Subject: Tethered vehicle for our pool and harbour work

Hello,

We test navigation software for divers and boats. We need a tethered underwater vehicle that normally runs at the surface, its back just awash, with a satellite receiver on a mast. We would take about ten a year.

It must move and turn in every direction on command, and still do so with one thruster dead. We want 1 m/s ahead, three hours of slow survey per charge, and the antenna at least 450 mm above the water. A 10 m/s beam wind should heel it less than 10 degrees. With the mast off it must dive to 100 m. It also carries up to 1.2 kg of instruments under its belly.

The pilot needs a camera that looks ahead and 45 degrees up and down. The vehicle will hit pool walls, and nothing fragile may touch first. We want to see water or warning lamps inside without opening it. Snagged tethers pull 350 N. Water is chlorinated or salt.

It must work with what we own: 7.6 mm tether with one data pair; round 14.8 V, 18 Ah battery packs, 75.6 mm across and 146 mm long; antennas 50 mm across on an M6 stud. Please leave room by the receiver for a radio of 60 x 40 x 45 mm.

Ready to swim it should weigh under 18 kg. With mast and floats off, and the tether led out to its drum, it must fit our cases: 700 x 650 x 350 mm inside.

We aim at 9,000 euros each without the tether, with no separate tooling bill. I understand you have the usual workshop of a small marine equipment builder, with machining, sheet work, printing and electronics assembly, and regular suppliers for castings, mouldings, extrusions, welding and coating.

Regards,
Marta Lindqvist

## Design

**What the water and the wall ask**

Three cases size this vehicle: 100 m of water, which is 1 MPa; a snagged tether at 350 N; and a mast in the wind on a hull that barely floats. Ten a year and no tooling bill settle much of the rest. Eighty thruster ducts a year do not pay for a mould, so I work from sheet, bar, stock tube and printed nylon.

Six motions need at least six thrusters, but then one failure loses a motion. I use eight: four level ones at 45 degrees for surge, sway and yaw, and four upright ones for heave, roll and pitch. Any three of either set still command its three motions.

**Two tubes in an open frame**

One housing with battery and electronics end to end would add the pack's 146 mm to a vehicle that is 636 mm long with its stern horns. That makes 782 mm, too long for the case. Two tubes lie one above the other instead, axes 121 mm apart, so the heavy pack sits low. Aluminium tubes would be tougher, but the customer wants to see inside, so both are cast acrylic.

The frame is HDPE sheet, 9.5 mm at the sides and 12.7 mm elsewhere. Aluminium plate of 6 mm would weigh 16 kg/m² against 9 to 12, and would need more foam to float it; HDPE is slightly lighter than water and does not corrode. The panels are routed, and those between the sides have brass inserts in their edges.

An upright duct, 97 mm across, would just fit the 102 mm between main tube and side panel. But that room holds urethane foam worth about 3.5 kg of lift. The upright thrusters therefore go outside, 436 mm apart, behind HDPE guards that make the vehicle 575 mm wide.

The front panels run on as two horns, 6 mm ahead of the camera dome. Alone they would let the dome touch a wall first once the bow is 12 degrees down, so the side panels reach as far forward. At any pitch they, the horns or the dome's aluminium ring then stand at least 4 mm ahead of the dome, and the camera loses nothing within 80 degrees to each side.

The rear panels have horns too, since the tether's bight stands 105 mm astern of the side panels. They end 39 mm behind it, and lie far enough apart for the pack to be drawn out between them.

The side panels also reach 62 mm below the belly, as runners. With 12 mm there would be no room for instruments; the case would allow 15 mm more.

**Thrust from a 14.8 V pack**

The propeller is 76 mm across with 82 mm pitch, in a 78 mm throat. At 3,500 rpm its pitch speed is 4.8 m/s. If water leaves at 80% of that through 3,520 mm² around the hub, thrust is 1000 x 0.00352 x 3.83² = 52 N; I count on 51 N. The jet carries 99 W; at 55% efficiency the shaft needs 0.49 N m. The bought outrunner gives 0.5 N m peak and 0.35 N m lasting, so it drives the propeller directly, without gears. It runs flooded, on a 4 mm stainless shaft in water-lubricated acetal sleeves, with no shaft seal to fail at depth.

At peak each motor takes 390 W, or 26 A, inside its controller's 30 A. Eight would take 211 A, and the pack gives 60 A lasting, so the autopilot limits them. Electronics and lights take about 3 A of that. With 14 A for each level thruster, thrust falls to 0.66 of peak. Two pushing at 51 N and two reversed at about 40 N then give 182 x 0.707 x 0.66 = 85 N ahead. Drag at 1 m/s on 0.109 m² with a coefficient of 1.1 is 60 N.

Ducts, motor bases, nose cones and propellers are sintered nylon. This needs no supports, so the duct wall can be hollow and flooded; each chamber has two vents for powder, air and water. Bearing seats are reamed in line afterwards.

**Keeping 1 MPa out**

The main tube is 114.3 mm outside and 101.6 mm inside. Taken as a 298 mm cylinder with a modulus of 3 GPa, it collapses at about 2.5 MPa; the battery tube at about 3.4 MPa. The dome is 3 mm thick at 47 mm radius: 1 x 47 / 6 = 8 MPa. Turned, hard-anodised aluminium flanges carry two radial O-rings each.

The 7 mm rear cap is the tightest piece. Fifteen ports pierce it, and their seats leave 5.65 mm. A plain plate would see about 77 MPa there; with 9.8 mm of metal in each 20 mm pitch, that becomes about 160 MPa, against a yield near 240 MPa.

The battery flanges are held by nylon cords in half-grooves, pulled out by hand, because packs are changed often. The main flanges are clipped to milled cradles.

**The mast and its balance**

The centreline is taken by the main tube, so the mast stands on the starboard rear panel, clamped to the side panel. This leaves the camera's view free but puts weight on one corner. Seven 200 g stainless plates in the port bow balance it, and two floats carry the stern. A third float, on the port edge, is dry at rest and resists a roll to port.

The mast is 560 mm of half-inch PVC pipe. Wind at 10 m/s on about 0.026 m² of mast and head gives 1.9 N, or some 0.8 N m. I estimate 0.9 N m of righting moment at 5 degrees.

The mast cable runs down the mast under three ties. Hanging free, its arc would reach about 25 mm astern of the horns and meet a wall first.

The receiver sits in a printed nylon box between two ASA brackets. A printed plate on its board takes the radio, held by two cable ties, with 57 mm free ahead of the plate.

**The tether, the camera and the cables**

The tether takes 1¾ turns round a printed thimble. With friction of 0.2, 350 N falls to 350 / 9 = 39 N, which the ties on its two legs hold, so the penetrator sees none of it. The thimble forks over the rear panel, so heel and toe take the tilting and two M5 bolts only shear.

The camera tilts on a micro servo in the dry tube. Camera and bracket, under 30 g at about 25 mm, need 0.007 N m; the servo stalls at 0.25.

Every cable into the housings except the mast's is potted in its own M10 penetrator. Two 6 AWG cables link the housings, with an 80 A fuse inside the battery tube. Their bight astern lets the battery flange come out 215 mm, enough to reach the plug once the pack is drawn to the tube's mouth. I buy motors, controllers, computer, autopilot, lights and wet-mate connector.

**Putting it together**

Thrusters, both housings and the head are built on the bench. Cradles and centre panels are joined, the level thrusters hung and the main housing clipped in. Thimble, foam and fairings follow, then the sides with their upright thrusters, and the bottom panel with the battery housing. Mast, head and floats go on last, and come off for transport or diving.

**Against the brief**

- All motions with one thruster dead: met; each set keeps three reversible thrusters for three motions.
- 1 m/s: to be tested; 85 N at rest against 60 N. Under way about a fifth is lost, leaving 68 N, so the drag must be measured by towing.
- Three hours: to be tested. It allows 6 A on average, half of it for thrust; at 60 A the pack lasts 18 minutes.
- Back awash: to be tested; I expect the fairings 11 mm out. The upright ducts then end only about 20 mm under water and may draw air; if so, they must sit lower.
- Antenna height: met, 529 mm above the fairing tops, so more above the water.
- Heel: to be tested; about 5 degrees expected.
- 100 m: to be tested under pressure. Mast, floats and the two middle foam blocks come out first, and three ballast plates stay. It then has only about 0.2 kg of lift and rests about 4 degrees by the stern. A pool gives 0.3 kg less lift than the sea, so the ballast must be trimmed for each.
- 1.2 kg payload: met for weight by removing ballast, worth 1.2 kg in water. The load must hang in the port bow, or the vehicle lists. For a dive with the full load, the two middle foam blocks stay in, with ballast to match. The runners leave 62 mm between belly and ground; the height of the instruments is not given, so the customer must say whether that is enough.
- Camera: met, 90 degrees each way, though the dome's ring blocks the centre of view beyond about 85.
- Walls: met ahead, missed in part astern. Against a flat wall ahead, horns, side panels or the dome's ring touch before the dome at any pitch. Abeam, the guards lead the ducts by 21 mm, and the antenna up to 10 degrees of heel. Going astern with mast and floats off, the stern horns touch first until the bow is 48 degrees up; beyond that the tether's bight does. Against that the horns need 50 mm upstands, which aren't in the model yet. How far these horns bend in a slanting blow is to be tested once they are stiffened.
- Seeing inside: met; the clear main tube lies open between the fairings, 122 mm apart, and a probe reports water under the tray.
- Tether pull: met for a pull from astern, where the bolts press the HDPE with about 12 MPa against a yield near 25; a pull from the side, which can lay the tether against a stern horn, is to be tested. Pressed down at its tip, that horn would see 350 x 161 / 1,008 = 56 MPa, so it must be thickened or ribbed first.
- Salt and chlorine: HDPE, nylon, 316 stainless and anodised aluminium serve this, if the stainless screws go into aluminium with insulating grease. Chlorine attacks acetal; sleeve wear is to be tested in it, and may ask for another plastic.
- Tether, pack and antenna: met; the tether's well is 9.5 mm wide, the pack's bore 76.6 mm, and the antenna's stem is tapped M6.
- Radio: met, with 68 x 61 x 57 mm of room and a plate to tie it to.
- Mass: about 13.8 kg estimated, to be weighed; two more for cables and foam would still pass.
- Case: met, about 636 x 575 x 335 mm; this leaves 64 mm in length and 15 mm in height.
- Price: not costed; quotes must show whether it stays within 9,000 euros. Stock tube and sheet, printed nylon and the absence of moulds serve it.

design.py (build123d, millimetres) builds the pieces and their assembly, and ends with product, the parts list, where each made piece names the folder of its shop programs. Its other words: bodies: what moves as one, the first standing still; joins: how the copies of a body hold; joints: a tree, each at 0 in the pose drawn; cables: drawn only; order: each copy with the way it comes from, and how far; show: about six seconds of the product at work; yearly: how many are made in a year; spec: the ratings, loads, sizes and flows of such a product; drives: what moves each axis; tools: tool points with their payload; balances: it walks, flies, swims or balances. Part 1 of 4:

FILE: design.py
"""Tethered eight-thruster underwater vehicle, trimmed to run awash, with a satellite receiver on a mast."""
import math

from build123d import *


# ---- Frame. x points to the bow
HULL_L, HULL_H, HULL_W = 457, 304, 338
SIDE_T, PANEL_T = 9.5, 12.7  # 3/8 and 1/2 inch HDPE sheet
SIDE_Y = HULL_W / 2 - SIDE_T
END_X = HULL_L / 2
DECK_Z, DECK_IN, DECK_GAP, DECK_FRONT = 210, 60, 50, 215  # centre panels: underside, inner edge, ends
DECK_TOP = DECK_Z + PANEL_T
BUMPER_X, BUMPER_Y = 246, (82, 112)  # the front panels run on beside the dome and meet a wall before it
FLOOR_Z, FLOOR_X, FLOOR_WAIST, FLOOR_EAR = 62, (-120, 200), 132, (70, 120)  # bottom panel: underside, ends, half width, ears for the frame screws
FLOOR_TOP = FLOOR_Z + PANEL_T
DECK_SCREWS_X, FLOOR_SCREW_X = (62, 200), 95
FRAME_SINK, FRAME_SINK_D, FRAME_INSERT, FRAME_HOLE = 3, 10.5, (6, 10), 12
STERN_HORN_X, STERN_HORN_Y = -390, 122  # tips and inner edges of the rear panels' horns
SIDE_EDGE = [(BUMPER_X, 0, 14), (BUMPER_X, 280, 20), (142, HULL_H, 150)]  # stands on its lower edge; reaches as far as the front horns, and guards the dome when the bow is down
END_WINDOW = [(112, 76, 14), (200, 76, 14), (200, 200, 14), (84, 200, 14), (84, 150, 30)]
MID_WINDOW = [(86, 76, 14), (62, 146, 30), (62, 200, 14)]
SIDE_POCKETS = [(0, 258, 196, 32), (0, 254, 68, 56), (-154, 249, 26, 42), (154, 249, 26, 42)]  # in the inner face, behind the fairings: middle and size
SIDE_POCKET_DEPTH, SIDE_POCKET_R = 5.5, 7
FLOOR_WINDOWS = [(-61, 0, 78, 212), (114, 0, 140, 48), *[(x, s * 75, length, 62) for x, length in ((58, 52), (144, 80)) for s in (1, -1)]]  # middle and size
DECK_WINDOW = (100, 114, 68, 58)
CLEAR = {2: 2.4, 2.2: 2.5, 2.9: 3.4, 3: 3.4, 4: 4.5, 4.2: 4.5, 5: 5.5, 10: 10.2}
PILOT = {2.2: 1.7, 2.9: 2.3, 4.2: 3.3}  # for tapping screws in plastic
DRILL_POINT = 0.3  # of the diameter, at 118 degrees
SUNK_HEAD = {2.9: 5.5, 4.2: 8.4}  # ISO 7050
TIE_W, TIE_T, TIE_SLOT, TIE_TAIL = 4.8, 1.2, (11, 5), 48
TIE_MOUNT, MOUNT_FLOOR, MOUNT_TUNNEL = (16, 11, 8), 2, 5  # screw-on saddle for a cable tie
LOOM_MOUNT, LIGHT_MOUNT, LOOM_Y, LOOM_Z = (-97, 77), (-111, 76), (45, 52), (169, 176)
GUARD_Z, GUARD_W, GUARD_STRIP, GUARD_FOOT, GUARD_BORE, GUARD_MOUTH = 246, 575, 24, 206, 105, 60
BRACKETS_X, BRACKET_LEG, BRACKET_T, BRACKET_W, BRACKET_HOLE = (-192, -45, 45, 192), 25, 5, 20, 13
BRACKET_SCREWS = [(-4.5, BRACKET_HOLE), (4.5, BRACKET_HOLE)]
BALLAST = (40, 80, 8)  # 200 g each
BALLAST_FRONT, BALLAST_PITCH, BALLAST_ROWS = 179, 42, {116: 7, 34: 4}  # under the bottom panel: y of each row and its number of places
BALLAST_Z = FLOOR_Z - BALLAST[2]
BALLAST_PLACES = [(BALLAST_FRONT - k * BALLAST_PITCH, s * y) for s in (1, -1) for y, count in BALLAST_ROWS.items() for k in range(count)]
BALLASTS = BALLAST_PLACES[:4] + BALLAST_PLACES[7:10]  # in the port bow, against the mast on the starboard quarter

# ---- Thruster, along z from the nozzle's mouth to the tail, with its pad toward +x
LEVEL_X, LEVEL_Y, LIFT_X, LIFT_RISE = 156, 111, 120, 85
PAD_R, PAD_Z, PAD_PITCH, PAD_W = 49, 27, 19, 28  # four M3 on a 19 mm square
LEVEL_Z = DECK_Z - PAD_R
LIFT_Y, LIFT_Z = HULL_W / 2 + PAD_R, LEVEL_Z + LIFT_RISE
THROAT_R, BAND_R, SKIRT_R, NOZZLE_L = 39, 48.5, 46.5, 50
DUCT_WALL, DUCT_CORE_Z, DUCT_VENT_D = 1.8, (4, 37), 4  # the duct's wall is cored between pad and feet, and floods
DUCT_VENTS = {34.5: (25, 103), 7: (77, 167)}  # height, and angles to either side of the pad: two far corners of each chamber
HUB_R, HUB_WALL, NOSE_TIP, TAIL_BASE, TAIL_TIP = 20, 2.2, -38, 35.5, 75
BASE_Z, WEB_Z, TUBE_END = (-8, 6), (-3, 0.5), 25
FOOT_R, FOOT_W, FOOT_Z, FOOT_PLAY, ARM_SCREW_Z, ARM_SCREW_R = 44, 8, (2.5, 13.5), 0.2, 7, 48.2
NOSE_SCREW_R, NOSE_SEAT_Z, LEAD_R, KEY_ANGLE = 13, -14, 11.5, 135
NOSE_FLOOR_Z, NOSE_TOWER_W, NOSE_SINK_D, NOSE_LIP_Z = -28, 10, 6.4, -19.5  # the nose cone's hollow and its screws' wells
BUSH_SEAT, BUSH_L, BUSH_FLANGE, BUSH_PRESS = 6, 5, (9, 1), 0.06
SHAFT_D, SHAFT_PLAY, SHAFT_PRESS, SHAFT_TIP, SHAFT_HEAD, END_PLAY = 4, 0.1, 0.025, -10.5, (6, 1.5), 0.15
COLLAR_D, COLLAR_L = 10, 5
COLLAR_Z = WEB_Z[0] - BUSH_FLANGE[1] - END_PLAY - COLLAR_L
SET_SCREW_Z = COLLAR_Z + COLLAR_L / 2
STATOR_D, STATOR_BORE, STATOR_Z, STATOR_TEETH = 26, 10.1, (7, 24), 12
RING_D, RING_BORE, MAGNET_BORE, MAGNETS, RING_Z = 32, 29.6, 27, 14, (7, 31)
DISC_Z, DISC_BOSS, DISC_LEAD_IN, PROP_SCREW_R = (27, 32), 9, 0.4, 9.5
FLUSH_D, FLUSH_R, FLUSH_ANGLES, TAIL_VENT_D = 4, 7.5, (60, 120, 240, 300), 3  # air leaves the rotor, and water runs through it
PROP_D, PROP_PITCH, PROP_BLADES, PROP_Z, BLADE_Z = 76, 82, 3, (7, 34.5), 23
BLADE_ROWS = [(14, 22, 3.4), (22, 27, 2.8), (31, 31, 2.2), (39, 24, 1.6)]  # radius, chord, thickness

# ---- Cables: every jacket ends in resin, which then seals each core
CABLE_D, PHASES_D, LIGHT_CABLE_D, LIGHT_CORES_D, PAIR_D, JACKET_DEPTH = 6.2, 4.3, 5, 3, 3, 7
POWER_D, POWER_CORE, BRANCH_D = 8, 6.2, 3.4  # a sheathed 6 AWG core for each pole; 14 AWG to each speed controller
WINDING_R = 9.7  # where the phases meet the stator

# ---- Pressure housings: 4 inch and 3 inch series tubes
TUBE_Z, TUBE_FRONT = 247, 182
MAIN = dict(od=114.3, stock_bore=101.6, bore=101.6, seat=103, length=298, lip=114.3, cap=7, way=90, ring=97, grooves=(6, 15), face_ring=93, circle=107, screws=6,
            spigot=22, recess=93, ledge=77, ledge_screws=42)
PACK = dict(od=88.9, stock_bore=76.2, bore=76.6, seat=78, length=298, lip=94, cap=6, way=64, ring=72, grooves=(15.5, 22), face_ring=67, circle=85, screws=4,
            spigot=27, recess=68, ledge=50, ledge_screws=28.5)
LIP_T, SPIGOT_PLAY, LEDGE_T = 8, 0.25, 3
RECESS_LANDS = (LEDGE_T + 1, 4)  # from each end of a flange to the recess in its bore, which leaves a wall of 2.2 under the O-rings
MAIN_TOP, PACK_TOP = LIP_T + MAIN["cap"], LIP_T + PACK["cap"]
CORD, GROOVE_W, GROOVE_DEPTH = 3.5, 4.2, 2.8  # radial O-rings, squeezed 20%
FACE_CORD, FACE_GROOVE_W, FACE_GROOVE_DEPTH = 2, 2.7, 1.5  # face O-ring, squeezed 25%
LOCK_D, LOCK_Z, LOCK_W, LOCK_DEPTH, LOCK_SLOT, LOCK_TAIL = 1.6, 5, 2, 1, 2.5, 28  # a cord lies half in the battery tube and half in each flange
LOCK_BORE, LOCK_BORE_L, LOCK_LEAD_IN = 81, 8.5, 4  # the cord's groove lies in a counterbore that the O-rings (79.4 across) pass untouched
PRY_W, PRY_DEPTH, PRY_R, PRY_ANGLES = 12, 2.5, 53, (30, 210)  # notches in the main flanges for a plastic lever
TUBE_REAR = TUBE_FRONT - MAIN["length"]
FRONT_FACE, REAR_FACE = TUBE_FRONT + MAIN_TOP, TUBE_REAR - MAIN_TOP
DOME_R, DOME_T, DOME_RIM, DOME_SEAT, RING_OPENING = 47, 3, 100.6, 101, 96
DOME_X = TUBE_FRONT + LIP_T + DOME_T
CRADLE_T, CRADLE_HALF, CRADLE_WING, CRADLE_BELLY, CRADLE_SCREWS_Y = 13, 88, 12, 72, (68, 81)
CRADLES_X = (FRONT_FACE - CRADLE_T / 2, REAR_FACE + CRADLE_T / 2)
CLIP_T, CLIP_W, CLIP_R, CLIP_ANGLES = 3, 10, 65, (240, 300)
PORT_SEAT_D, PORT_SEAT_DEPTH, PORT_RING = 15, 1.35, (10.82, 1.78)  # M10 x 1.5 penetrators on AS568-013 O-rings
PORT_AF, PORT_HEX, PORT_NECK, PORT_L, PORT_SHANK, PORT_BORE, PORT_WELL = 17, 6, 13, 15, 16, 6.5, (9.5, 9)
WET_THREAD, WET_Z, WET_NOSE, WET_SLEEVE, WET_L = 12, (12, 22), (7, 8), (16, 16), 55  # the mast cable's connector
DUMMY_NECK, DUMMY_KNOB = (10, 9), (13, 3)
PACK_X, CLAMP_BASE, CLAMP_L, CLAMP_GAP, CLAMP_EAR, LINER_T, LINER_FITTED = 5, 51.5, 30, 1, 5.5, 1.5, 1.25
CLAMP_SCREWS, CLAMP_FEET, CLAMP_TAP = (9, 60), (9, 27), 9
PACK_Z = FLOOR_TOP + CLAMP_BASE
BATTERY_D, BATTERY_L, PAD_BORE, BATTERY_PAD_T = 75.6, 146, 60, 10  # a pad at each end of the battery
CARRIER_L = PACK["length"] - 2 * PACK["spigot"] - BATTERY_L - 2 * BATTERY_PAD_T  # the fuse carrier, from the rear flange to the pad
CARRIER_D, CARRIER_WALL, CARRIER_RINGS, CARRIER_RIM = PACK["bore"] - 0.8, 2, (4, 3), -8
BATTERY_X = PACK_X + CARRIER_L / 2
HAND_ROOM = 100  # between the carrier and the pad when the battery stands at the tube's mouth, to work its plug
PACK_DRAW = PACK["spigot"] + CARRIER_L + BATTERY_PAD_T + HAND_ROOM  # how far the rear flange is drawn astern for that
FUSE, FUSE_BODY, FUSE_PITCH, FUSE_Z = (41, 12, 0.8), (16, 12, 8), 30, 26  # ISO 8820-5 SF30 (MIDI), across the carrier, where no lug reaches the flange
HOLDER, HOLDER_SCREW = (46, 18, 6), 13
# Lugs on M5 studs: width and thickness of the palm; from the hole to the barrel and to its end; the barrel's diameter
POWER_LUG, TAP_LUG, TERMINAL_D, TERMINAL_L = (11, 2, 9, 23, 8.6), (10, 0.8, 9, 17, 5), 5, 10
LUG_FORK, FORK_WALL, FORK_PLAY = 4, 2, 0.2  # a fork under the deck keeps each barrel in its place while the nut is tightened
TERMINAL_NUT = (8, 5, 11.8)  # DIN 6923 M5: across flats, height, flange
EAR_W, EAR_T = 8, 2.5  # by which fuse holders and current sensor are screwed down
# Plugs: width, height and length of the nose, then of the grip
BATTERY_PLUG, BATTERY_POLES, PLUG_PRESS = ((26, 11, 12), (30, 14, 18)), 14, 0.04
PHASE_PLUG, ETHERNET_PLUG, USB_PLUG = ((13, 4, 5), (16, 6, 12)), ((11.7, 8, 14), (13, 10, 20)), ((12, 4.5, 9), (15, 7.5, 20))  # the last two: RJ45, USB-A

# ---- Electronics tray: x as in the hull, y and z from the tube's axis
TRAY_REAR, TRAY_FRONT, TRAY_T, TRAY_HALF, BOSS_H = TUBE_REAR + MAIN["spigot"], 156, 3, 48, 5
TRAY_RING_L, INSERT_BOSS = 9, 8  # the ring at the rear flange has a boss round each M3 insert
RAIL_R, RAIL_ROOT, RAIL_DROP = (47.4, 50), 22, 16  # a rail along each edge of the deck, curved like the tube
ESC, ESC_X, ESC_Y = (32, 6, 17), -44, (5, 15, 25, 35)
BLOCK, BLOCK_X, BLOCK_SCREW_Y, BLOCK_TIERS, BLOCK_ENTRY = (12, 78, 19), 8, 43, (5, 14), (4.4, 8)  # plus in the lower tier, minus in the upper
FEED_Y, FEED_Z, FEED_D, TAP_ANGLE = 13, -18, 10, 120  # each tier is fed by a stud under the deck; plus lies to port
COMPUTER_X, COMPUTER_HOLES, BOARD_T, SPACER_L = 112.5, (58, 49), 1.6, 12  # Raspberry Pi and HAT hole pattern
MODEM_X, REGULATOR_X, SMALL_BOARD, SMALL_HOLES = 68, 121, (52, 44), (44, 36)
SMALL_HOLE_D, SMALL_CORNER, REGULATOR_IN, REGULATOR_OUT, RECEIVER_PLUG, RECEIVER_COAX = 3.2, 2, -20.5, 21, -19, (-10, -5.9)
LIGHT_PLUG, MODEM_PLUG = (-12, 17.5), (5.25, 17.5)  # on the regulator board
SENSOR, SENSOR_X, SENSOR_WINDOW, SENSOR_SCREW = (14, 24, 22), -35, 13, 16  # the minus core runs through its window, unbroken
BRANCH_FUSE, BRANCH_FUSE_AT, BRANCH_FUSE_SCREW = (14, 12, 20), (-35, 32), 11
CORE_CLAMP, CORE_CLAMP_SCREW, CORE_SQUEEZE = (9, 54, 6.5), 22, 0.2  # at the deck's rear edge
PROBE, PROBE_SPONGE, PROBE_Z, PROBE_LEAD = (6, 12, 1.5), (6, 5, 3), -49.8, 9  # leak probe, with its sponge just above the tube's floor
PROBE_SEAT = (7, 1.2)  # its groove in the tray's ring: width and depth
TRAY_WAYS = [(23, 13, 14, 20), (88, -38, 16, 8), (128, -38, 16, 8)]  # middle and size; the plugs pass through them
SERVO, SERVO_OFFSET, SERVO_TAB_Y, SERVO_PITCH, SPLINE_D, SPLINE_Y = (23, 24, 12), 5.5, 5, 28, 4.8, (14, 18)
MOUNT_SCREW_Z, CAMERA_PLATE, CAMERA_BOARD, CAMERA_HOLES = 15, (17, 20), 32, 28

# ---- Fairings, from the top of the centre panels
SEAM_X, SEAM, FAIRING_Y, FAIRING_H, FAIRING_R, FAIRING_WALL = 105, 1, (61, 157.5), 77, 10, 1.6
FAIRING_NOSE = [(DECK_FRONT, 0), (210, 60, 28), (140, FAIRING_H, 150)]
FAIRING_FEET, FAIRING_STUDS, INFILL_STUDS = [(111, 68), (205, 68)], [(110, 66), (160, 57)], [(-55, 60), (55, 60)]
INFILL_FOOT_X, FAIRING_FOOT = 56, (8, 12)  # the feet hold each shell down against its foam's lift: the infill's place, their width and height
INFILL_FOOT = (INFILL_FOOT_X, FAIRING_FEET[0][1])
FOAM_Y, FOAM_W, FOAM_H, FOAM_RELIEF, FOAM_PLAY = 72.7, 74.6, 74.8, 3, 0.6
FOAM_CHAMFER, FOAM_NOTCH_R, SHORT_FOAM_RELIEF = 5.5, 11, 4.5
FOAM_ARCH, FOAM_ARCH_L = 13, 2 * INFILL_FOOT_X + FAIRING_FOOT[0] + 2  # under the infill foam, over its shell's feet; its height sets the water line
STUD_REACH = SIDE_Y - FOAM_Y - FOAM_W - FOAM_PLAY
MAST_NOTCH = (169, 129)
VENT_D, VENTS_Y, FAIRING_VENTS_X, INFILL_VENTS_X = 4, (70, 150), (112, 136), (-96, 96)  # in the crown, on both sides of the foam

# ---- Mast and head; the head's sizes run from the mast's axis
MAST_D, MAST_WALL, MAST_L, MAST_X = 21.3, 4, 560, -192  # 1/2 inch schedule 80 pipe
MAST_BORE, MAST_BORE_L = 14, 40  # the top is drilled out for the antenna's stem
MAST_Y = -SIDE_Y + MAST_D / 2
MAST_LANE, MAST_LANE_Z, MAST_TIES_Z = -(MAST_D + CABLE_D) / 2, (610, 380), (590, 496, 402)  # the mast cable runs down the mast's aft side
SADDLE_W, SADDLE_WALL, SADDLE_GAP, SADDLE_REACH, MAST_CLAMPS_Z = 12, 5, 0.5, 5, (232, 267)
SOCKET_D, SOCKET_ROOF, HEAD_BOSS, HEAD_T, HEAD_RIM, HEAD_DEPTH = MAST_D + 0.4, 6, 15, 4, 10, 44
HEAD_Z = DECK_TOP + MAST_L + SOCKET_ROOF
UPPER = dict(x=144, y=114, knee_x=(92, 18), knee_y=(70, 19))
LOWER = dict(x=138, y=110, knee_x=(72, 15), knee_y=(58, 17))
BOX, BOX_WALL, BOX_R, LID_L, GASKET_T, GASKET_FITTED = (90, 66, 28), 2.5, 5, 87, 1.5, 1.25
BOX_FRONT, BOX_Y, BOX_DROP, LID_BEAD = 132, 40.5, 8, (0.8, 3)
BOX_L = LID_L + GASKET_FITTED + BOX[2]
BOX_SCREW_X, BOX_SCREW_PITCH, BOX_SEAT, LID_HOLES, LID_RIB_X = 33, 44, HEAD_T + 1.6, (78, 54), 116
GLANDS = [(-30, 5), (6, -16)]
RADIO_PLATE, RADIO_SEAT, RADIO_TIES_X = (56, 48, 4.5), 1.6, (-10, 10)  # size, what is left under its screws' heads, grooves for the radio's ties
ROOF_GROOVES, RIM_DOTS, WEB_EYE = [(56, 25, 52), (80, 64, 34)], (43, 56), (19, -26)
SHELF_Z = HEAD_Z - BOX_DROP - BOX[1]
STEM_PIN = 30  # cross screw through bracket, mast and stem, under the bracket's top
ANTENNA_LEAD = (150, 14)  # angle and height
STEM_H, STEM_SPIGOT, ANTENNA_D, ANTENNA_H, STUD_D, STUD_L, STUD_TAP = 40, 40, 50, 24, 6, 12, 16

# ---- Floats, thimble, lights
SIDE_FLOAT_D, SIDE_FLOAT_L, SIDE_FLOAT_X, SIDE_TIES_X, SIDE_TIE_Z = 68, 192, -20, (-128, -36), 296
STERN_FLOAT_D, STERN_FLOAT_L, STERN_FLOAT_X, STERN_FLOAT_Y, STERN_FLOAT_Z = 56, 185, -250, -8, 295
STERN_TIES_Y, FLOAT_GROOVE_W, FLOAT_GROOVE = (40, 110), 7.2, 1.5  # each float has a tie on either side of its centre, drawn tight in a groove
SEAT_W, SEAT_T, SEAT_H, SEAT_OVER, SEAT_WEB, SEAT_WEB_Y, SEAT_TOE, SEAT_LIP = 30, 5, 9, 8, 8, (64, 104), -212, (12, 12, 6)  # the stern float's seat
SEAT_SCREWS = [(-221.5, y) for y in (72, 96)]
TAIL_FLOAT_D, TAIL_FLOAT_L, TAIL_FLOAT_Y, TAIL_EYE, TAIL_EYE_D, TAIL_TIE = 42, 100, 16, 22, 7, 66
TAIL_FLOAT_X = STERN_FLOAT_X - STERN_FLOAT_D / 2
TETHER_D, THIMBLE_AT, THIMBLE_R, THIMBLE_T = 7.6, (-243, -42, 270), 25, 27
TETHER_WRAP, TETHER_RISE, SEIZINGS_X = 630, 13.5, (-297, -307, -317)  # degrees round the thimble; the ties that close its loop
THIMBLE_EYE, THIMBLE_RIM, THIMBLE_POST, THIMBLE_FOOT_T, THIMBLE_TOE, THIMBLE_PLAY = 24, THIMBLE_R + 4, 40, 10, -166, 0.3
THIMBLE_SCREWS, WASHER_T = [(-206, 86), (-176, 72)], 1
KEEPER_ANGLE, KEEPER_Z = 120, 252  # a tie through the eye keeps the turns in the groove
POWER_TIE_Z = DECK_Z - THIMBLE_FOOT_T + POWER_D  # a tie through the post's foot keeps the power cables from the stern propellers
POWER_LANES = [(THIMBLE_AT[1] + (THIMBLE_POST + k * POWER_D) / 2, POWER_TIE_Z - POWER_D / 2) for k in (3, 1)]  # plus and minus in that tie
PARK_X, PARK_Z, PARK_H, PARK_WALL, PARK_BARB = -274, 234, 8, 1.8, 0.4  # clip for the dummy plug
LIGHT_D, LIGHT_L, LIGHT_GROOVE, LIGHT_X, LIGHT_Z = 37, 68, 1, 213, 94
LIGHT_Y, LIGHT_REAR = SIDE_Y - LIGHT_D / 2, END_X - LIGHT_L

UP = (Align.CENTER, Align.CENTER, Align.MIN)
X, Y, Z = Vector(1, 0, 0), Vector(0, 1, 0), Vector(0, 0, 1)


def polar(r, angle):
    return r * math.cos(math.radians(angle)), r * math.sin(math.radians(angle))


def frame(origin, z_dir, x_dir=None):
    return Plane(origin, x_dir=x_dir, z_dir=z_dir).location


def grid(w, h, x=0, y=0):
    return [(x + i * w / 2, y + j * h / 2) for i in (-1, 1) for j in (-1, 1)]


def both_ways(half):
    """An outline from its half at +x."""
    return half + [(-p[0], *p[1:]) for p in reversed(half)]


def bolt_circle(series):
    return [polar(series["circle"] / 2, 360 * k / series["screws"]) for k in range(series["screws"])]


def ledge_screws(series):
    return [polar(series["ledge_screws"], 45 + 90 * k) for k in range(4)]


PAD_HOLES = grid(PAD_PITCH, PAD_PITCH)
MAIN_PORTS = [polar(35.5, 36 * k) for k in range(10)] + [polar(17, 90 + 72 * k) for k in range(5)]
PACK_PORTS = [polar(19, 45 + 90 * k) for k in range(4)]


# ---- Features that many pieces share
def outline(corners, plane=Plane.XY):
    """A sketch through corners (u, v), or (u, v, radius) where they are rounded."""
    points = [c[:2] for c in corners]
    if sum(a[0] * b[1] - a[1] * b[0] for a, b in zip(points, points[1:] + points[:1])) < 0:
        points.reverse()
    with BuildSketch(plane) as sketch:
        Polygon(*points, align=None)
        for u, v, radius in (c for c in corners if len(c) == 3):
            fillet(sketch.vertices().sort_by_distance((u, v, 0))[0], radius)
    return sketch.sketch


def belt(wheels, grow=0):
    """The sketch inside a band that is drawn tight round circles (u, v, radius), given anticlockwise."""
    wheels, spans = [(u, v, r + grow) for u, v, r in wheels], []
    for a, b in zip(wheels, wheels[1:] + wheels[:1]):
        out = math.degrees(math.atan2(b[1] - a[1], b[0] - a[0]) - math.acos((a[2] - b[2]) / math.dist(a[:2], b[:2])))
        spans.append([Vector(w[:2]) + Vector(polar(w[2], out)) for w in (a, b)])
    with BuildSketch() as sketch:
        with BuildLine():
            for (start, end), (after, _) in zip(spans, spans[1:] + spans[:1]):
                Line(start, end)
                if (after - end).length > 1e-4:
                    TangentArc(end, after, tangent=end - start)
        make_face()
    return sketch.sketch


def turn(corners, mode=Mode.ADD):
    """Revolves corners (r, z) about z."""
    revolve(outline(corners, Plane.XZ), Axis.Z, mode=mode)


def block(xs, ys, zs, mode=Mode.ADD):
    with Locations((sum(xs) / 2, sum(ys) / 2, sum(zs) / 2)):
        Box(abs(xs[1] - xs[0]), abs(ys[1] - ys[0]), abs(zs[1] - zs[0]), mode=mode)


def bosses(places, along, d, length, mode=Mode.ADD):
    with Locations(*[Plane(p, z_dir=along) for p in places]):
        Cylinder(d / 2, length, align=UP, mode=mode)


def holes(places, along, d, depth):
    bosses(places, along, d, depth, Mode.SUBTRACT)


def drilled(places, along, d, depth):
    """Blind holes with the drill's point below their depth."""
    holes(places, along, d, depth)
    with Locations(*[Plane(p, z_dir=along).offset(depth) for p in places]):
        Cone(d / 2, 0, DRILL_POINT * d, align=UP, mode=Mode.SUBTRACT)


def on(z, places):
    return [(u, v, z) for u, v in places]


def hexagon(across_flats, z0, z1, mode=Mode.ADD):
    with BuildSketch(Plane.XY.offset(z0)) as sketch:
        RegularPolygon(across_flats / 2, 6, major_radius=False)
    extrude(sketch.sketch, z1 - z0, mode=mode)


def plug(sizes):
    """The nose points to -z from the socket's mouth, and the grip stands on it."""
    (width, height, length), grip = sizes
    with BuildPart() as part:
        Box(*grip, align=UP)
        chamfer(part.faces().sort_by(Axis.Z)[-1].edges(), 0.8)
        add(plug_nose((width + PLUG_PRESS, height + PLUG_PRESS, length)))
    return part.part


def plug_nose(nose):
    """Two cut corners key it."""
    with BuildPart() as part:
        Box(*nose, align=(Align.CENTER, Align.CENTER, Align.MAX))
        chamfer(part.edges().filter_by(Axis.Z).group_by(Axis.X)[0], nose[1] / 4)
    return part.part


def ogive(base, tip, radius):
    """Half the section of a pointed cone that leaves its base parallel to the axis."""
    with BuildSketch(Plane.XZ) as sketch:
        with BuildLine():
            TangentArc((radius, base), (1.2, tip), tangent=(0, tip - base))
            Polyline((1.2, tip), (0, tip), (0, base), (radius, base))
        make_face()
    return sketch.sketch


def foil(rows):
    """A streamlined arm or blade along x, through rows (x, z of the middle, chord, thickness, angle of the chord to y)."""
    with BuildPart() as part:
        for x, z, chord, thickness, angle in rows:
            with BuildSketch(Plane.YZ.offset(x)):
                with Locations((0, z)):
                    Ellipse(chord / 2, thickness / 2, rotation=angle)
        loft()
    return part.part


# ---- Frame
SIDE_FRAME_HOLES = [(a * x, DECK_Z + PANEL_T / 2) for a in (1, -1) for x in DECK_SCREWS_X] + [(a * FLOOR_SCREW_X, FLOOR_Z + PANEL_T / 2) for a in (1, -1)]
SIDE_FAIRING_HOLES = [(a * x, DECK_TOP + z) for a in (1, -1) for x, z in FAIRING_STUDS] + [(x, DECK_TOP + z) for x, z in INFILL_STUDS]
SIDE_BRACKET_HOLES = [(x, GUARD_Z - BRACKET_HOLE) for x in BRACKETS_X]
MAST_CLAMP_HOLES = [(MAST_X + k * (MAST_D / 2 + SADDLE_REACH), z) for z in MAST_CLAMPS_Z for k in (-1, 1)]
LIGHT_HOLES = [(LIGHT_X, LIGHT_Z + k * (LIGHT_D / 2 + SADDLE_REACH)) for k in (-1, 1)]
SIDE_HOLES = {CLEAR[5]: SIDE_FRAME_HOLES,
              CLEAR[4]: [(a * x, z) for a in (1, -1) for x, z in MAST_CLAMP_HOLES + LIGHT_HOLES],
              CLEAR[3]: SIDE_FAIRING_HOLES + [p for a in (1, -1) for p in grid(PAD_PITCH, PAD_PITCH, a * LIFT_X, LIFT_Z)]}


def side_pockets():
    with BuildSketch() as sketch:
        for x, z, length, height in SIDE_POCKETS:
            with Locations((x, z)):
                RectangleRounded(length, height, SIDE_POCKET_R)
    return sketch.sketch


def make_side_panel():
    """Lies flat, outer face up. It is alike fore and aft, so one piece serves both sides."""
    with BuildPart() as part:
        with BuildSketch():
            add(outline(both_ways(SIDE_EDGE)))
            for window in (END_WINDOW, [(-x, z, r) for x, z, r in END_WINDOW], both_ways(MID_WINDOW)):
                add(outline(window), mode=Mode.SUBTRACT)
            with Locations(*[(a * x, SIDE_TIE_Z - TIE_SLOT[1] / 2) for a in (1, -1) for x in SIDE_TIES_X]):
                SlotOverall(*TIE_SLOT, mode=Mode.SUBTRACT)
        extrude(amount=SIDE_T)
        extrude(side_pockets(), SIDE_POCKET_DEPTH, mode=Mode.SUBTRACT)
        for d, places in SIDE_HOLES.items():
            holes(on(0, places), Z, d, SIDE_T)
        holes(on(SIDE_T, SIDE_FRAME_HOLES), -Z, FRAME_SINK_D, FRAME_SINK)
        holes(on(0, SIDE_BRACKET_HOLES), Z, 4, SIDE_T)  # M4
    return part.part


def centre_holes(end):
    """The holes of a centre panel by diameter; end is 1 at the bow, -1 at the stern."""
    pad = [(end * LEVEL_X + u, LEVEL_Y + v) for u, v in (polar(PAD_PITCH / math.sqrt(2), 90 * k) for k in range(4))]
    sizes = {CLEAR[3]: pad + [(end * x, y) for x, y in FAIRING_FEET], CLEAR[4]: [(CRADLES_X[end < 0], y) for y in CRADLE_SCREWS_Y]}
    if end < 0:
        sizes[CLEAR[5]] = THIMBLE_SCREWS + SEAT_SCREWS
        sizes[PILOT[2.9]] = [LOOM_MOUNT]
    else:
        sizes[CLEAR[3]].append(INFILL_FOOT)
    return sizes


def centre_panel(end, tip):
    """As it lies to port; turned over, it serves to starboard."""
    with BuildPart() as part:
        with BuildSketch():
            add(outline([(end * DECK_GAP, DECK_IN, 8), *tip, (end * DECK_GAP, SIDE_Y)]))
            with Locations((end * DECK_WINDOW[0], DECK_WINDOW[1])):
                RectangleRounded(*DECK_WINDOW[2:], 12, mode=Mode.SUBTRACT)
        extrude(amount=PANEL_T)
        for d, places in centre_holes(end).items():
            holes(on(0, places), Z, d, PANEL_T)
        drilled([(end * x, SIDE_Y, PANEL_T / 2) for x in DECK_SCREWS_X], -Y, FRAME_INSERT[0], FRAME_HOLE)
    return part.part


def make_front_panel():
    return centre_panel(1, [(BUMPER_X, DECK_IN, 8), (BUMPER_X, BUMPER_Y[0], 12), (DECK_FRONT, BUMPER_Y[1], 20), (DECK_FRONT, SIDE_Y)])


def make_rear_panel():
    """Its horn meets a wall before the bights of tether and power cables."""
    return centre_panel(-1, [(-END_X, DECK_IN, 3), (-END_X, STERN_HORN_Y, 12), (STERN_HORN_X, STERN_HORN_Y, 12), (STERN_HORN_X, SIDE_Y, 12)])


FLOOR_HOLES = {CLEAR[4]: grid(2 * CLAMP_FEET[0], 2 * CLAMP_FEET[1], PACK_X), PILOT[2.9]: [LIGHT_MOUNT], PILOT[4.2]: BALLAST_PLACES}


def make_bottom_panel():
    """Four rails carry the ballast, and a cross member the battery's clamp."""
    (rear, front), (inner, outer), slope = FLOOR_X, FLOOR_EAR, (SIDE_Y - FLOOR_WAIST) / 2
    port_side = [(front, FLOOR_WAIST, 8), (outer + slope, FLOOR_WAIST, 14), (outer, SIDE_Y, 3), (inner, SIDE_Y, 3), (inner - slope, FLOOR_WAIST, 14),
                 (slope - inner, FLOOR_WAIST, 14), (-inner, SIDE_Y, 3), (rear, SIDE_Y, 3)]
    with BuildPart() as part:
        with BuildSketch():
            add(outline(port_side + [(x, -y, r) for x, y, r in reversed(port_side)]))
            for x, y, length, width in FLOOR_WINDOWS:
                with Locations((x, y)):
                    RectangleRounded(length, width, 14, mode=Mode.SUBTRACT)
        extrude(amount=PANEL_T)
        for d, places in FLOOR_HOLES.items():
            holes(on(0, places), Z, d, PANEL_T)
        for s in (1, -1):
            drilled([(a * FLOOR_SCREW_X, s * SIDE_Y, PANEL_T / 2) for a in (1, -1)], -s * Y, FRAME_INSERT[0], FRAME_HOLE)
    return part.part


GUARD_HOLES = [(x + u, v) for x in BRACKETS_X for u, v in BRACKET_SCREWS]


def make_guard():
    """A hoop round each upright thruster; y runs outward from the side panel."""
    with BuildPart() as part:
        with BuildSketch() as sketch:
            for a in (1, -1):
                with Locations((a * LIFT_X, 0)):
                    add(belt([(0, PAD_R, GUARD_W / 2 - LIFT_Y), (LIFT_X - GUARD_FOOT, -20, 5), (GUARD_FOOT - LIFT_X, -20, 5)]))
            Rectangle(2 * LIFT_X, 2 * GUARD_STRIP)
            fillet([v for v in sketch.vertices() if abs(v.Y - GUARD_STRIP) < 0.01], 25)
            Rectangle(2 * HULL_L, 100, align=(Align.CENTER, Align.MAX), mode=Mode.SUBTRACT)
            with Locations((LIFT_X, PAD_R), (-LIFT_X, PAD_R)):
                Circle(GUARD_BORE / 2, mode=Mode.SUBTRACT)
                Rectangle(GUARD_MOUTH, 2 * PAD_R, align=(Align.CENTER, Align.MAX), mode=Mode.SUBTRACT)
        extrude(amount=PANEL_T)
        holes(on(0, GUARD_HOLES), Z, PILOT[2.9], PANEL_T)
    return part.part


def make_guard_bracket():
    with BuildPart() as part:
        corners = [(0, 0), (BRACKET_LEG, 0), (BRACKET_LEG, BRACKET_T), (BRACKET_T, BRACKET_T), (BRACKET_T, BRACKET_LEG), (0, BRACKET_LEG)]
        extrude(outline(corners, Plane.YZ), BRACKET_W / 2, both=True)
        holes(on(0, BRACKET_SCREWS), Z, CLEAR[2.9], BRACKET_T)
        holes([(0, 0, BRACKET_HOLE)], Y, CLEAR[4], BRACKET_T)
    return part.part


def make_ballast():
    with BuildPart() as part:
        with BuildSketch():
            RectangleRounded(*BALLAST[:2], 5)
        extrude(amount=BALLAST[2])
        with Locations(Plane((0, 0, 0), z_dir=-Z)):
            CounterSinkHole(CLEAR[4.2] / 2, SUNK_HEAD[4.2] / 2, BALLAST[2], 90)
    return part.part


CLIP_HOLES = [polar(CLIP_R, angle) for angle in CLIP_ANGLES]


def make_cradle():
    """About the tube's axis, outer face up."""
    top = DECK_Z - TUBE_Z
    with BuildPart() as part:
        with BuildSketch() as sketch:
            Circle(CRADLE_BELLY)
            with Locations((0, top)):
                Rectangle(2 * CRADLE_HALF, CRADLE_WING, align=(Align.CENTER, Align.MAX))
                Rectangle(4 * CRADLE_HALF, 2 * CRADLE_HALF, align=(Align.CENTER, Align.MIN), mode=Mode.SUBTRACT)
            Circle(MAIN["od"] / 2 + 0.15, mode=Mode.SUBTRACT)
            fillet([v for v in sketch.vertices() if abs(v.Y - top + CRADLE_WING) < 0.01 and abs(v.X) < CRADLE_BELLY], 10)
            fillet([v for v in sketch.vertices() if abs(v.X) > CRADLE_HALF - 0.01], 1.5)
        extrude(amount=-CRADLE_T)
        holes(on(0, CLIP_HOLES), -Z, 3, CRADLE_T)  # M3
        holes([(s * y, top, -CRADLE_T / 2) for s in (1, -1) for y in CRADLE_SCREWS_Y], -Y, 4, CRADLE_WING)  # M4
    return part.part


CLIP_PITCH = CLIP_R - MAIN["circle"] / 2


def make_clip():
    with BuildPart() as part:
        with BuildSketch():
            SlotCenterToCenter(CLIP_PITCH, CLIP_W)
            with GridLocations(CLIP_PITCH, 0, 2, 1):
                Circle(CLEAR[3] / 2, mode=Mode.SUBTRACT)
        extrude(amount=CLIP_T)
    return part.part


CLAMP_R = PACK["od"] / 2 + LINER_FITTED


def make_clamp_half():
    """About the battery tube's axis, z. One ear is tapped and the other drilled clear, so that the halves are alike."""
    face, back = -CLAMP_GAP / 2, -CLAMP_GAP / 2 - CLAMP_EAR
    with BuildPart() as part:
        with BuildSketch():
            add(outline(both_ways([(34, -CLAMP_BASE, 3), (50, back, 8.5), (CLAMP_SCREWS[1] + 5, back, 1), (CLAMP_SCREWS[1] + 5, face, 1)])))
            Circle(CLAMP_R, mode=Mode.SUBTRACT)
        extrude(amount=CLAMP_L / 2, both=True)
        for s, d in ((1, 3), (-1, CLEAR[3])):  # M3
            holes([(s * CLAMP_SCREWS[1], face, k * CLAMP_SCREWS[0]) for k in (1, -1)], -Y, d, CLAMP_EAR)
        holes([(u, -CLAMP_BASE, v) for u, v in grid(2 * CLAMP_FEET[1], 2 * CLAMP_FEET[0])], Y, 4, CLAMP_TAP)  # M4
    return part.part


def make_clamp_liner():
    with BuildPart() as part:
        Cylinder(CLAMP_R, CLAMP_L)
        Cylinder(CLAMP_R - LINER_T, CLAMP_L, mode=Mode.SUBTRACT)
        block((-CLAMP_R, CLAMP_R), (-4, CLAMP_R), (-CLAMP_L, CLAMP_L), Mode.SUBTRACT)
    return part.part


# ---- Thruster
INSERT_L, INSERT_DEPTH = 6, 8
PAD_INSERTS = [(PAD_R, u, PAD_Z + v) for u, v in PAD_HOLES]
ARM_ANGLES = (0, 90, 180, 270)


def duct_chambers():
    """The hollows in the duct's wall. It stays solid under the pad and behind each foot of the base."""
    (front, rear), inner, band, skirt = DUCT_CORE_Z, THROAT_R + DUCT_WALL, BAND_R - DUCT_WALL, SKIRT_R - DUCT_WALL
    with BuildPart() as part:
        turn([(band - 3, front), (band, front), (band, 12.5, 6), (skirt, 18.5, 10), (skirt, rear), (inner, rear), (inner, 8.5, 12)])
        block((0, BAND_R), (-PAD_W / 2 - 1, PAD_W / 2 + 1), (0, NOZZLE_L), Mode.SUBTRACT)
        with PolarLocations(FOOT_R, 4):
            Box(2 * FOOT_W, FOOT_W + 2 * (FOOT_PLAY + DUCT_WALL), NOZZLE_L, align=UP, mode=Mode.SUBTRACT)
    return part.part


def make_nozzle():
    """The duct with its mounting pad; the tail cone hangs in it on four arms. Two vents in each chamber let powder, air and water out."""
    with BuildPart() as part:
        turn([(44, 0, 2), (BAND_R, 0, 2.5), (BAND_R, 13, 8), (SKIRT_R, 19, 8), (SKIRT_R, NOZZLE_L, 2), (42.5, NOZZLE_L, 1.5), (THROAT_R, 41, 20), (THROAT_R, 8, 14)])
        corners = [(i * PAD_PITCH / 2, PAD_Z + j * PAD_PITCH / 2, (PAD_W - PAD_PITCH) / 2) for i, j in ((1, -1), (1, 1), (-1, 1), (-1, -1))]
        pad = belt(corners + [(0, ARM_SCREW_Z, 5)])
        extrude(Plane.YZ.offset(PAD_R) * pad, 7, dir=-X)
        revolve(ogive(TAIL_BASE + 8, TAIL_TIP, HUB_R), Axis.Z)
        bosses([(0, 0, TAIL_BASE)], Z, 2 * HUB_R, 8)
        with PolarLocations(0, 4, 45):
            add(foil([(17, 43, 12, 2.8, 90), (44, 44, 9, 2.8, 90)]))
        revolve(ogive(TAIL_BASE + 8, TAIL_TIP - 3.5, HUB_R - HUB_WALL), Axis.Z, mode=Mode.SUBTRACT)
        holes([(0, 0, TAIL_BASE)], Z, 2 * (HUB_R - HUB_WALL), 8)
        holes([(0, 0, TAIL_TIP)], -Z, TAIL_VENT_D, 8)
        with Locations((0, 0, FOOT_Z[1] / 2)), PolarLocations(FOOT_R - 5, 4):
            Box(10 + 2 * FOOT_PLAY, FOOT_W + 2 * FOOT_PLAY, FOOT_Z[1], mode=Mode.SUBTRACT)  # recesses for the base's feet
        with Locations(*[Plane((*polar(ARM_SCREW_R, a), ARM_SCREW_Z), z_dir=polar(1, a)) for a in ARM_ANGLES]):
            CounterSinkHole(CLEAR[2.9] / 2, SUNK_HEAD[2.9] / 2, 5, 90)
        for a in ARM_ANGLES:
            holes([(*polar(ARM_SCREW_R, a), ARM_SCREW_Z)], polar(1, a), SUNK_HEAD[2.9], 2)
        holes(PAD_INSERTS, -X, 4, INSERT_DEPTH)
        add(duct_chambers(), mode=Mode.SUBTRACT)
        for z, a in ((z, s * a) for z, angles in DUCT_VENTS.items() for a in angles for s in (1, -1)):
            holes([(*polar(FOOT_R, a), z)], polar(1, a), DUCT_VENT_D, PAD_R - FOOT_R)
    return part.part


NOSE_SCREWS = [(0, NOSE_SCREW_R), (0, -NOSE_SCREW_R)]
LEAD_WAY, NOSE_BOSS, STATOR_SEAT_R = CABLE_D + 0.8, (7, 12), 6.5


def make_motor_base():
    """Hub, bearing tube and four streamlined arms."""
    with BuildPart() as part:
        bosses([(0, 0, BASE_Z[0])], Z, 2 * HUB_R, BASE_Z[1] - BASE_Z[0])
        with PolarLocations(0, 4):
            add(foil([(18, -1.2, 13, 5, 90), (THROAT_R + 1, ARM_SCREW_Z + 0.3, 9, 5.4, 90)]))
        with Locations((0, 0, sum(FOOT_Z) / 2)), PolarLocations((THROAT_R + FOOT_R) / 2, 4):
            Box(FOOT_R - THROAT_R, FOOT_W, FOOT_Z[1] - FOOT_Z[0])
        holes([(0, 0, WEB_Z[0])], -Z, 2 * (HUB_R - HUB_WALL), 6)
        holes([(0, 0, WEB_Z[1])], Z, 2 * (HUB_R - HUB_WALL), 6)
        seat = STATOR_BORE / 2 - 0.15  # room for the epoxy
        turn([(0, WEB_Z[1]), (STATOR_SEAT_R, WEB_Z[1]), (STATOR_SEAT_R, STATOR_Z[0]), (seat, STATOR_Z[0]), (seat, TUBE_END - 0.4), (seat - 0.4, TUBE_END), (0, TUBE_END)])
        bosses(on(BASE_Z[0], NOSE_SCREWS), Z, *NOSE_BOSS)
        bosses([(LEAD_R, 0, BASE_Z[0])], Z, LEAD_WAY + 3, WEB_Z[0] - BASE_Z[0])  # sleeve in which the cable's jacket is bonded
        holes(on(BASE_Z[0], NOSE_SCREWS), Z, PILOT[2.9], 10)
        holes([(0, 0, WEB_Z[0])], Z, BUSH_SEAT, TUBE_END - WEB_Z[0])  # reamed in line
        holes([(LEAD_R, 0, BASE_Z[0])], Z, LEAD_WAY, WEB_Z[1] - BASE_Z[0])
        holes([(0, 0, SET_SCREW_Z)], polar(1, KEY_ANGLE), 4.5, HUB_R + 1)  # the key's way to the collar
        holes([(*polar(HUB_R + 1, -KEY_ANGLE), WEB_Z[0] - 1)], polar(-1, -KEY_ANGLE), 2.4, 2 * HUB_WALL)  # vent under the web
        for a in ARM_ANGLES:
            holes([(*polar(FOOT_R, a), ARM_SCREW_Z)], polar(-1, a), PILOT[2.9], 9.5)
    return part.part


def make_motor_potting():
    """Resin fills the base's well up to the stator, over the jacket's end and the phase joints."""
    slant = Vector(WINDING_R - LEAD_R, 0, STATOR_Z[0] - WEB_Z[1])
    with BuildPart() as part:
        turn([(STATOR_SEAT_R, WEB_Z[1]), (HUB_R - HUB_WALL, WEB_Z[1]), (HUB_R - HUB_WALL, BASE_Z[1]), (STATOR_D / 2 + 1, BASE_Z[1]), (STATOR_D / 2, STATOR_Z[0]),
              (STATOR_SEAT_R, STATOR_Z[0])])
        holes(on(BASE_Z[0], NOSE_SCREWS), Z, *NOSE_BOSS)
        bosses([(LEAD_R, 0, WEB_Z[1])], -Z, LEAD_WAY, WEB_Z[1] - BASE_Z[0])
        holes([(LEAD_R, 0, WEB_Z[1])], -Z, CABLE_D, WEB_Z[1] - BASE_Z[0])
        holes([Vector(LEAD_R, 0, WEB_Z[1]) - slant / 5], slant, PHASES_D, 1.5 * slant.length)
    return part.part


def nose_room():
    """The hollow round the collar, between a tower for each screw."""
    with BuildPart() as part:
        revolve(ogive(BASE_Z[0], NOSE_TIP + 3.5, HUB_R - HUB_WALL), Axis.Z)
        holes([(0, 0, NOSE_FLOOR_Z)], -Z, 2 * HUB_R, NOSE_FLOOR_Z - NOSE_TIP)
        with BuildSketch(Plane.XY.offset(BASE_Z[0])):
            with PolarLocations(HUB_R, 2, 90):
                SlotCenterToCenter(2 * (HUB_R - NOSE_SCREW_R), NOSE_TOWER_W)
        extrude(amount=NOSE_TIP - BASE_Z[0], mode=Mode.SUBTRACT)
    return part.part


def make_nose_cone():
    """A shell. The cable's exit opens it down to its floor, so that it floods and drains."""
    with BuildPart() as part:
        revolve(ogive(BASE_Z[0], NOSE_TIP, HUB_R), Axis.Z)
        add(nose_room(), mode=Mode.SUBTRACT)
        block((LEAD_R, HUB_R), (-LEAD_WAY / 2, LEAD_WAY / 2), (NOSE_TIP, BASE_Z[0]), Mode.SUBTRACT)  # cable exit
        holes([(LEAD_R, 0, BASE_Z[0])], -Z, LEAD_WAY, 30)
        holes(on(BASE_Z[0], NOSE_SCREWS), -Z, CLEAR[2.9], 30)
        holes(on(NOSE_SEAT_Z, NOSE_SCREWS), -Z, NOSE_SINK_D, 30)
        for s in (1, -1):  # each well is opened outward, so that its wall ends in a blunt lip
            block((-NOSE_SINK_D / 2, NOSE_SINK_D / 2), (s * NOSE_SCREW_R, s * HUB_R), (NOSE_TIP, NOSE_LIP_Z), Mode.SUBTRACT)
    return part.part


PROP_SCREWS = [(PROP_SCREW_R, 0), (-PROP_SCREW_R, 0)]
FLUSH_HOLES = [polar(FLUSH_R, angle) for angle in FLUSH_ANGLES]

def make_propeller_ccw():
    with BuildPart() as part:
        bosses([(0, 0, PROP_Z[0])], Z, 2 * HUB_R, PROP_Z[1] - PROP_Z[0])
        with PolarLocations(0, PROP_BLADES, 60):
            add(foil([(r, BLADE_Z, chord, t, -math.degrees(math.atan(PROP_PITCH / (2 * math.pi * r)))) for r, chord, t in BLADE_ROWS]))
        turn([(PROP_D / 2, 0), (PROP_D, 0), (PROP_D, NOZZLE_L), (PROP_D / 2, NOZZLE_L)], Mode.SUBTRACT)
        turn([(0, PROP_Z[0]), (RING_D / 2 + 0.8, PROP_Z[0]), (RING_D / 2 + 0.2, PROP_Z[0] + 0.6), (RING_D / 2 + 0.2, DISC_Z[1]), (0, DISC_Z[1])], Mode.SUBTRACT)
        holes([(0, 0, DISC_Z[1])], Z, SHAFT_HEAD[0] + 0.4, 3)
        holes(on(DISC_Z[1], PROP_SCREWS), Z, CLEAR[3], 3)
        holes(on(DISC_Z[1], FLUSH_HOLES), Z, FLUSH_D, 3)
    return part.part


def make_propeller_cw():
    with BuildPart() as part:
        add(make_propeller_ccw())
        mirror(about=Plane.XZ, mode=Mode.REPLACE)
    return part.part


BUSH_SKIN = [(BUSH_SEAT / 2 - 0.3, BUSH_L), ((BUSH_SEAT + BUSH_PRESS) / 2, BUSH_L - 0.6), ((BUSH_SEAT + BUSH_PRESS) / 2, 0), (BUSH_FLANGE[0] / 2, 0),
             (BUSH_FLANGE[0] / 2, -BUSH_FLANGE[1])]
SHAFT_RUN, SHAFT_SEAT, DISC_FRONT = (SHAFT_D - SHAFT_PLAY) / 2, (SHAFT_D + SHAFT_PRESS) / 2, TUBE_END + BUSH_FLANGE[1] + END_PLAY
SHAFT_SKIN = [(SHAFT_RUN - 0.4, SHAFT_TIP), (SHAFT_RUN, SHAFT_TIP + 0.4), (SHAFT_RUN, DISC_FRONT), (SHAFT_SEAT, DISC_FRONT + 0.5), (SHAFT_SEAT, DISC_Z[1]),
              (SHAFT_HEAD[0] / 2, DISC_Z[1]), (SHAFT_HEAD[0] / 2, DISC_Z[1] + SHAFT_HEAD[1])]
DISC_SEAT = RING_BORE / 2 - 0.04  # room for the retaining compound
DISC_SKIN = [(DISC_BOSS / 2, DISC_FRONT), (DISC_BOSS / 2, DISC_Z[0]), (DISC_SEAT - 0.3, DISC_Z[0]), (DISC_SEAT, DISC_Z[0] + 0.6), (DISC_SEAT, RING_Z[1]),
             (RING_D / 2, RING_Z[1]), (RING_D / 2, DISC_Z[1])]
COLLAR_SKIN = [(COLLAR_D / 2 - 0.3, COLLAR_L), (COLLAR_D / 2, COLLAR_L - 0.3), (COLLAR_D / 2, 0)]


def turned(skin, bore=0):
    """A round piece from its outer profile, with a plain bore."""
    with BuildPart() as part:
        turn([(bore / 2, skin[0][1]), *skin, (bore / 2, skin[-1][1])])
    return part.part


def make_sleeve_bearing():
    return turned(BUSH_SKIN, SHAFT_D)


def make_shaft():
    return turned(SHAFT_SKIN)


def make_rotor_disc():
    with BuildPart() as part:
        add(turned(DISC_SKIN, SHAFT_D))
        chamfer(part.faces().sort_by(Axis.Z)[-1].inner_wires()[0].edges(), DISC_LEAD_IN)
        holes(on(DISC_Z[0], PROP_SCREWS), Z, 3, DISC_Z[1] - DISC_Z[0])  # M3
        holes(on(DISC_Z[0], FLUSH_HOLES), Z, FLUSH_D, DISC_Z[1] - DISC_Z[0])
    return part.part


def make_collar():
    with BuildPart() as part:
        add(turned(COLLAR_SKIN, SHAFT_D))
        holes([(0, 0, COLLAR_L / 2)], X, 3, COLLAR_D)  # M3
    return part.part


def make_stator():
    """Twelve wound teeth, dipped in epoxy."""
    z0, z1 = STATOR_Z
    with BuildPart() as part:
        turn([(STATOR_BORE / 2, z0), (12, z0), (12, z0 + 1.5), (STATOR_D / 2, z0 + 1.5), (STATOR_D / 2, z1 - 1.5), (12, z1 - 1.5), (12, z1), (STATOR_BORE / 2, z1)])
        with Locations((0, 0, z0)), PolarLocations(STATOR_D / 2, STATOR_TEETH, 15):
            Box(9, 1.2, z1 - z0, align=UP, mode=Mode.SUBTRACT)
    return part.part


def make_magnet_ring():
    with BuildPart() as part:
        add(turned([(RING_D / 2, RING_Z[0]), (RING_D / 2, RING_Z[1])], RING_BORE))
        with Locations((0, 0, STATOR_Z[0] + 1)), PolarLocations(MAGNET_BORE / 2, MAGNETS):
            Box(1.5, 4.8, STATOR_Z[1] - STATOR_Z[0] - 2, align=(Align.MIN, Align.CENTER, Align.MIN))
    return part.part


# ---- Pressure housings
def tube_bore(series):
    """Each end is bored to a seat for the O-rings, with a lead-in. In the battery tube the lead-in lies behind the locking cord's counterbore."""
    seat, spigot, wide = series["seat"] / 2, series["spigot"], LOCK_BORE / 2
    mouth = [(wide + 0.5, 0), (wide, 0.5), (wide, LOCK_BORE_L), (seat, LOCK_BORE_L + LOCK_LEAD_IN)] if series is PACK else [(seat + 1, 0), (seat, 2.5)]
    end = [*mouth, (seat, spigot + 1), (series["bore"] / 2, spigot + 2)]
    return [(r, series["length"] - z) for r, z in end] + end[::-1]


def pressure_tube(series):
    with BuildPart() as part:
        turn([*tube_bore(series), (series["od"] / 2, 0), (series["od"] / 2, series["length"])])
    return part.part


def make_main_tube():
    return pressure_tube(MAIN)


LOCK_R, LOCK_PLACES = LOCK_BORE / 2, (LOCK_Z, PACK["length"] - LOCK_Z)


def ring_groove(radii, z, width):
    turn([(radii[0], z - width / 2), (radii[1], z - width / 2), (radii[1], z + width / 2), (radii[0], z + width / 2)], Mode.SUBTRACT)


def make_battery_tube():
    """Bored right through; each locking cord runs into its groove by a slot along a tangent."""
    with BuildPart() as part:
        add(pressure_tube(PACK))
        for z in LOCK_PLACES:
            ring_groove((LOCK_R - LOCK_DEPTH, LOCK_R + LOCK_DEPTH), z, LOCK_W)
        with BuildSketch(Plane.YZ.offset(LOCK_R - LOCK_DEPTH)):
            with Locations(*[(LOCK_TAIL / 2, z) for z in LOCK_PLACES]):
                SlotCenterToCenter(LOCK_TAIL, LOCK_SLOT)
        extrude(amount=PACK["od"] / 2, mode=Mode.SUBTRACT)
    return part.part


def make_locking_cord():
    with BuildPart() as part:
        with BuildSketch(Plane.XZ):
            with Locations((LOCK_R, 0)):
                Circle(LOCK_D / 2)
        revolve(axis=Axis((0, 0, 0), -Z), revolution_arc=335)
        bosses([(LOCK_R, 0, 0)], Y, LOCK_D, LOCK_TAIL)
        bosses([(LOCK_R, LOCK_TAIL, 0)], Y, 5, 8)  # pull tab
    return part.part


def flange_skin(series):
    """From the spigot's end to the outer face; z = 0 is the shoulder that meets the tube. The battery flange has a collar for the locking cord."""
    spigot, length, lip, collar = (series["seat"] - SPIGOT_PLAY) / 2, series["spigot"], series["lip"] / 2, (LOCK_BORE - SPIGOT_PLAY) / 2
    root = [(spigot, -LOCK_BORE_L - 1), (collar, 1 - LOCK_BORE_L), (collar, 0)] if series is PACK else [(spigot, 0)]
    return [(spigot - 0.6, -length), (spigot, 1.5 - length), *root, (lip, 0), (lip, LIP_T)]


def flange(series):
    root, face_r, length = series["seat"] / 2 - GROOVE_DEPTH, series["face_ring"] / 2, series["spigot"]
    with BuildPart() as part:
        add(turned(flange_skin(series), series["way"]))
        for z in series["grooves"]:
            ring_groove((root, series["seat"] / 2), -z, GROOVE_W)
        turn([(face_r + u, LIP_T - v) for u, v in ((0, 0), (FACE_GROOVE_W, 0), (FACE_GROOVE_W, FACE_GROOVE_DEPTH), (0, FACE_GROOVE_DEPTH))], Mode.SUBTRACT)
        holes(on(0, bolt_circle(series)), Z, 3, LIP_T)  # M3
        holes([(0, 0, RECESS_LANDS[0] - length)], Z, series["recess"], length + LIP_T - sum(RECESS_LANDS))
        add(turned([(series["way"] / 2, -length), (series["way"] / 2, LEDGE_T - length)], series["ledge"]))  # ledge for the tray or the fuse carrier
        holes(on(-length, ledge_screws(series)), Z, CLEAR[3], LEDGE_T)
    return part.part


def pry_notches():
    with BuildSketch() as sketch:
        with Locations(*[Rot(0, 0, angle) * Pos(PRY_R + PRY_W, 0) for angle in PRY_ANGLES]):
            RectangleRounded(2 * PRY_W, PRY_W, 3.5)
    return sketch.sketch


def make_main_flange():
    with BuildPart() as part:
        add(flange(MAIN))
        extrude(pry_notches(), PRY_DEPTH, mode=Mode.SUBTRACT)
    return part.part


def make_battery_flange():
    """Its lip stands proud of the tube, for the fingers."""
    with BuildPart() as part:
        add(flange(PACK))
        ring_groove((LOCK_R - LOCK_DEPTH, LOCK_R), -LOCK_Z, LOCK_W)
    return part.part


def cap_skin(series):
    r, top = series["lip"] / 2, series["cap"]
    return [(r - 0.6, top), (r, top - 0.6), (r, 0)]


def end_cap(series, ports=()):
    with BuildPart() as part:
        add(turned(cap_skin(series)))
        holes(on(0, bolt_circle(series)), Z, CLEAR[3], series["cap"])
        if ports:
            holes(on(0, ports), Z, CLEAR[10], series["cap"])
            holes(on(series["cap"], ports), -Z, PORT_SEAT_D, PORT_SEAT_DEPTH)
    return part.part


def make_rear_cap():
    return end_cap(MAIN, MAIN_PORTS)


def make_battery_cap():
    return end_cap(PACK, PACK_PORTS)


def make_plain_cap():
    return end_cap(PACK)


def make_dome_ring():
    with BuildPart() as part:
        add(end_cap(MAIN))
        holes([(0, 0, 0)], Z, RING_OPENING, MAIN["cap"])
        holes([(0, 0, 0)], Z, DOME_SEAT, DOME_T)
    return part.part


def make_dome():
    """Inside and outside are turned about one centre, so that the wall is even."""
    with BuildPart() as part:
        with Locations((0, 0, DOME_T)):
            Sphere(DOME_R, arc_size1=0, align=UP)
        Cylinder(DOME_RIM / 2, DOME_T, align=UP)
        with Locations((0, 0, DOME_T)):
            Sphere(DOME_R - DOME_T, arc_size1=0, align=UP, mode=Mode.SUBTRACT)
        Cylinder(DOME_R - DOME_T, DOME_T, align=UP, mode=Mode.SUBTRACT)
    return part.part


PORT_THREAD = [(4.2, -PORT_SHANK), (5, 0.8 - PORT_SHANK), (5, 0)]
PORT_THREAD_END = -4  # the O-ring lies on plain shank


def port_body(neck):
    with BuildPart() as part:
        add(turned(PORT_THREAD))
        hexagon(PORT_AF, 0, PORT_HEX)
        if neck:
            bosses([(0, 0, PORT_HEX)], Z, neck, PORT_L - PORT_HEX)
    return part.part


def make_penetrator():
    """M10 x 1.5; the cable is potted in the well."""
    with BuildPart() as part:
        add(port_body(PORT_NECK))
        holes([(0, 0, PORT_L)], -Z, PORT_BORE, PORT_L + PORT_SHANK)
        holes([(0, 0, PORT_L)], -Z, *PORT_WELL)
    return part.part


def potting(jacket, core):
    """The resin in a penetrator's well and bore. The cores in it are drawn as one round"""
    well, floor = PORT_WELL[0] / 2, PORT_L - PORT_WELL[1]
    with BuildPart() as part:
        add(turned([(PORT_BORE / 2, -PORT_SHANK), (PORT_BORE / 2, floor), (well, floor), (well, PORT_L)], core))
        holes([(0, 0, PORT_L)], -Z, jacket, JACKET_DEPTH)
    return part.part


def make_blank():
    return port_body(0)


def make_relief_valve():
    with BuildPart() as part:
        add(port_body(0))
        turn([(0, PORT_HEX), (5, PORT_HEX), (5, 9), (8, 9), (8, 17, 1.5), (0, 17)])
    return part.part
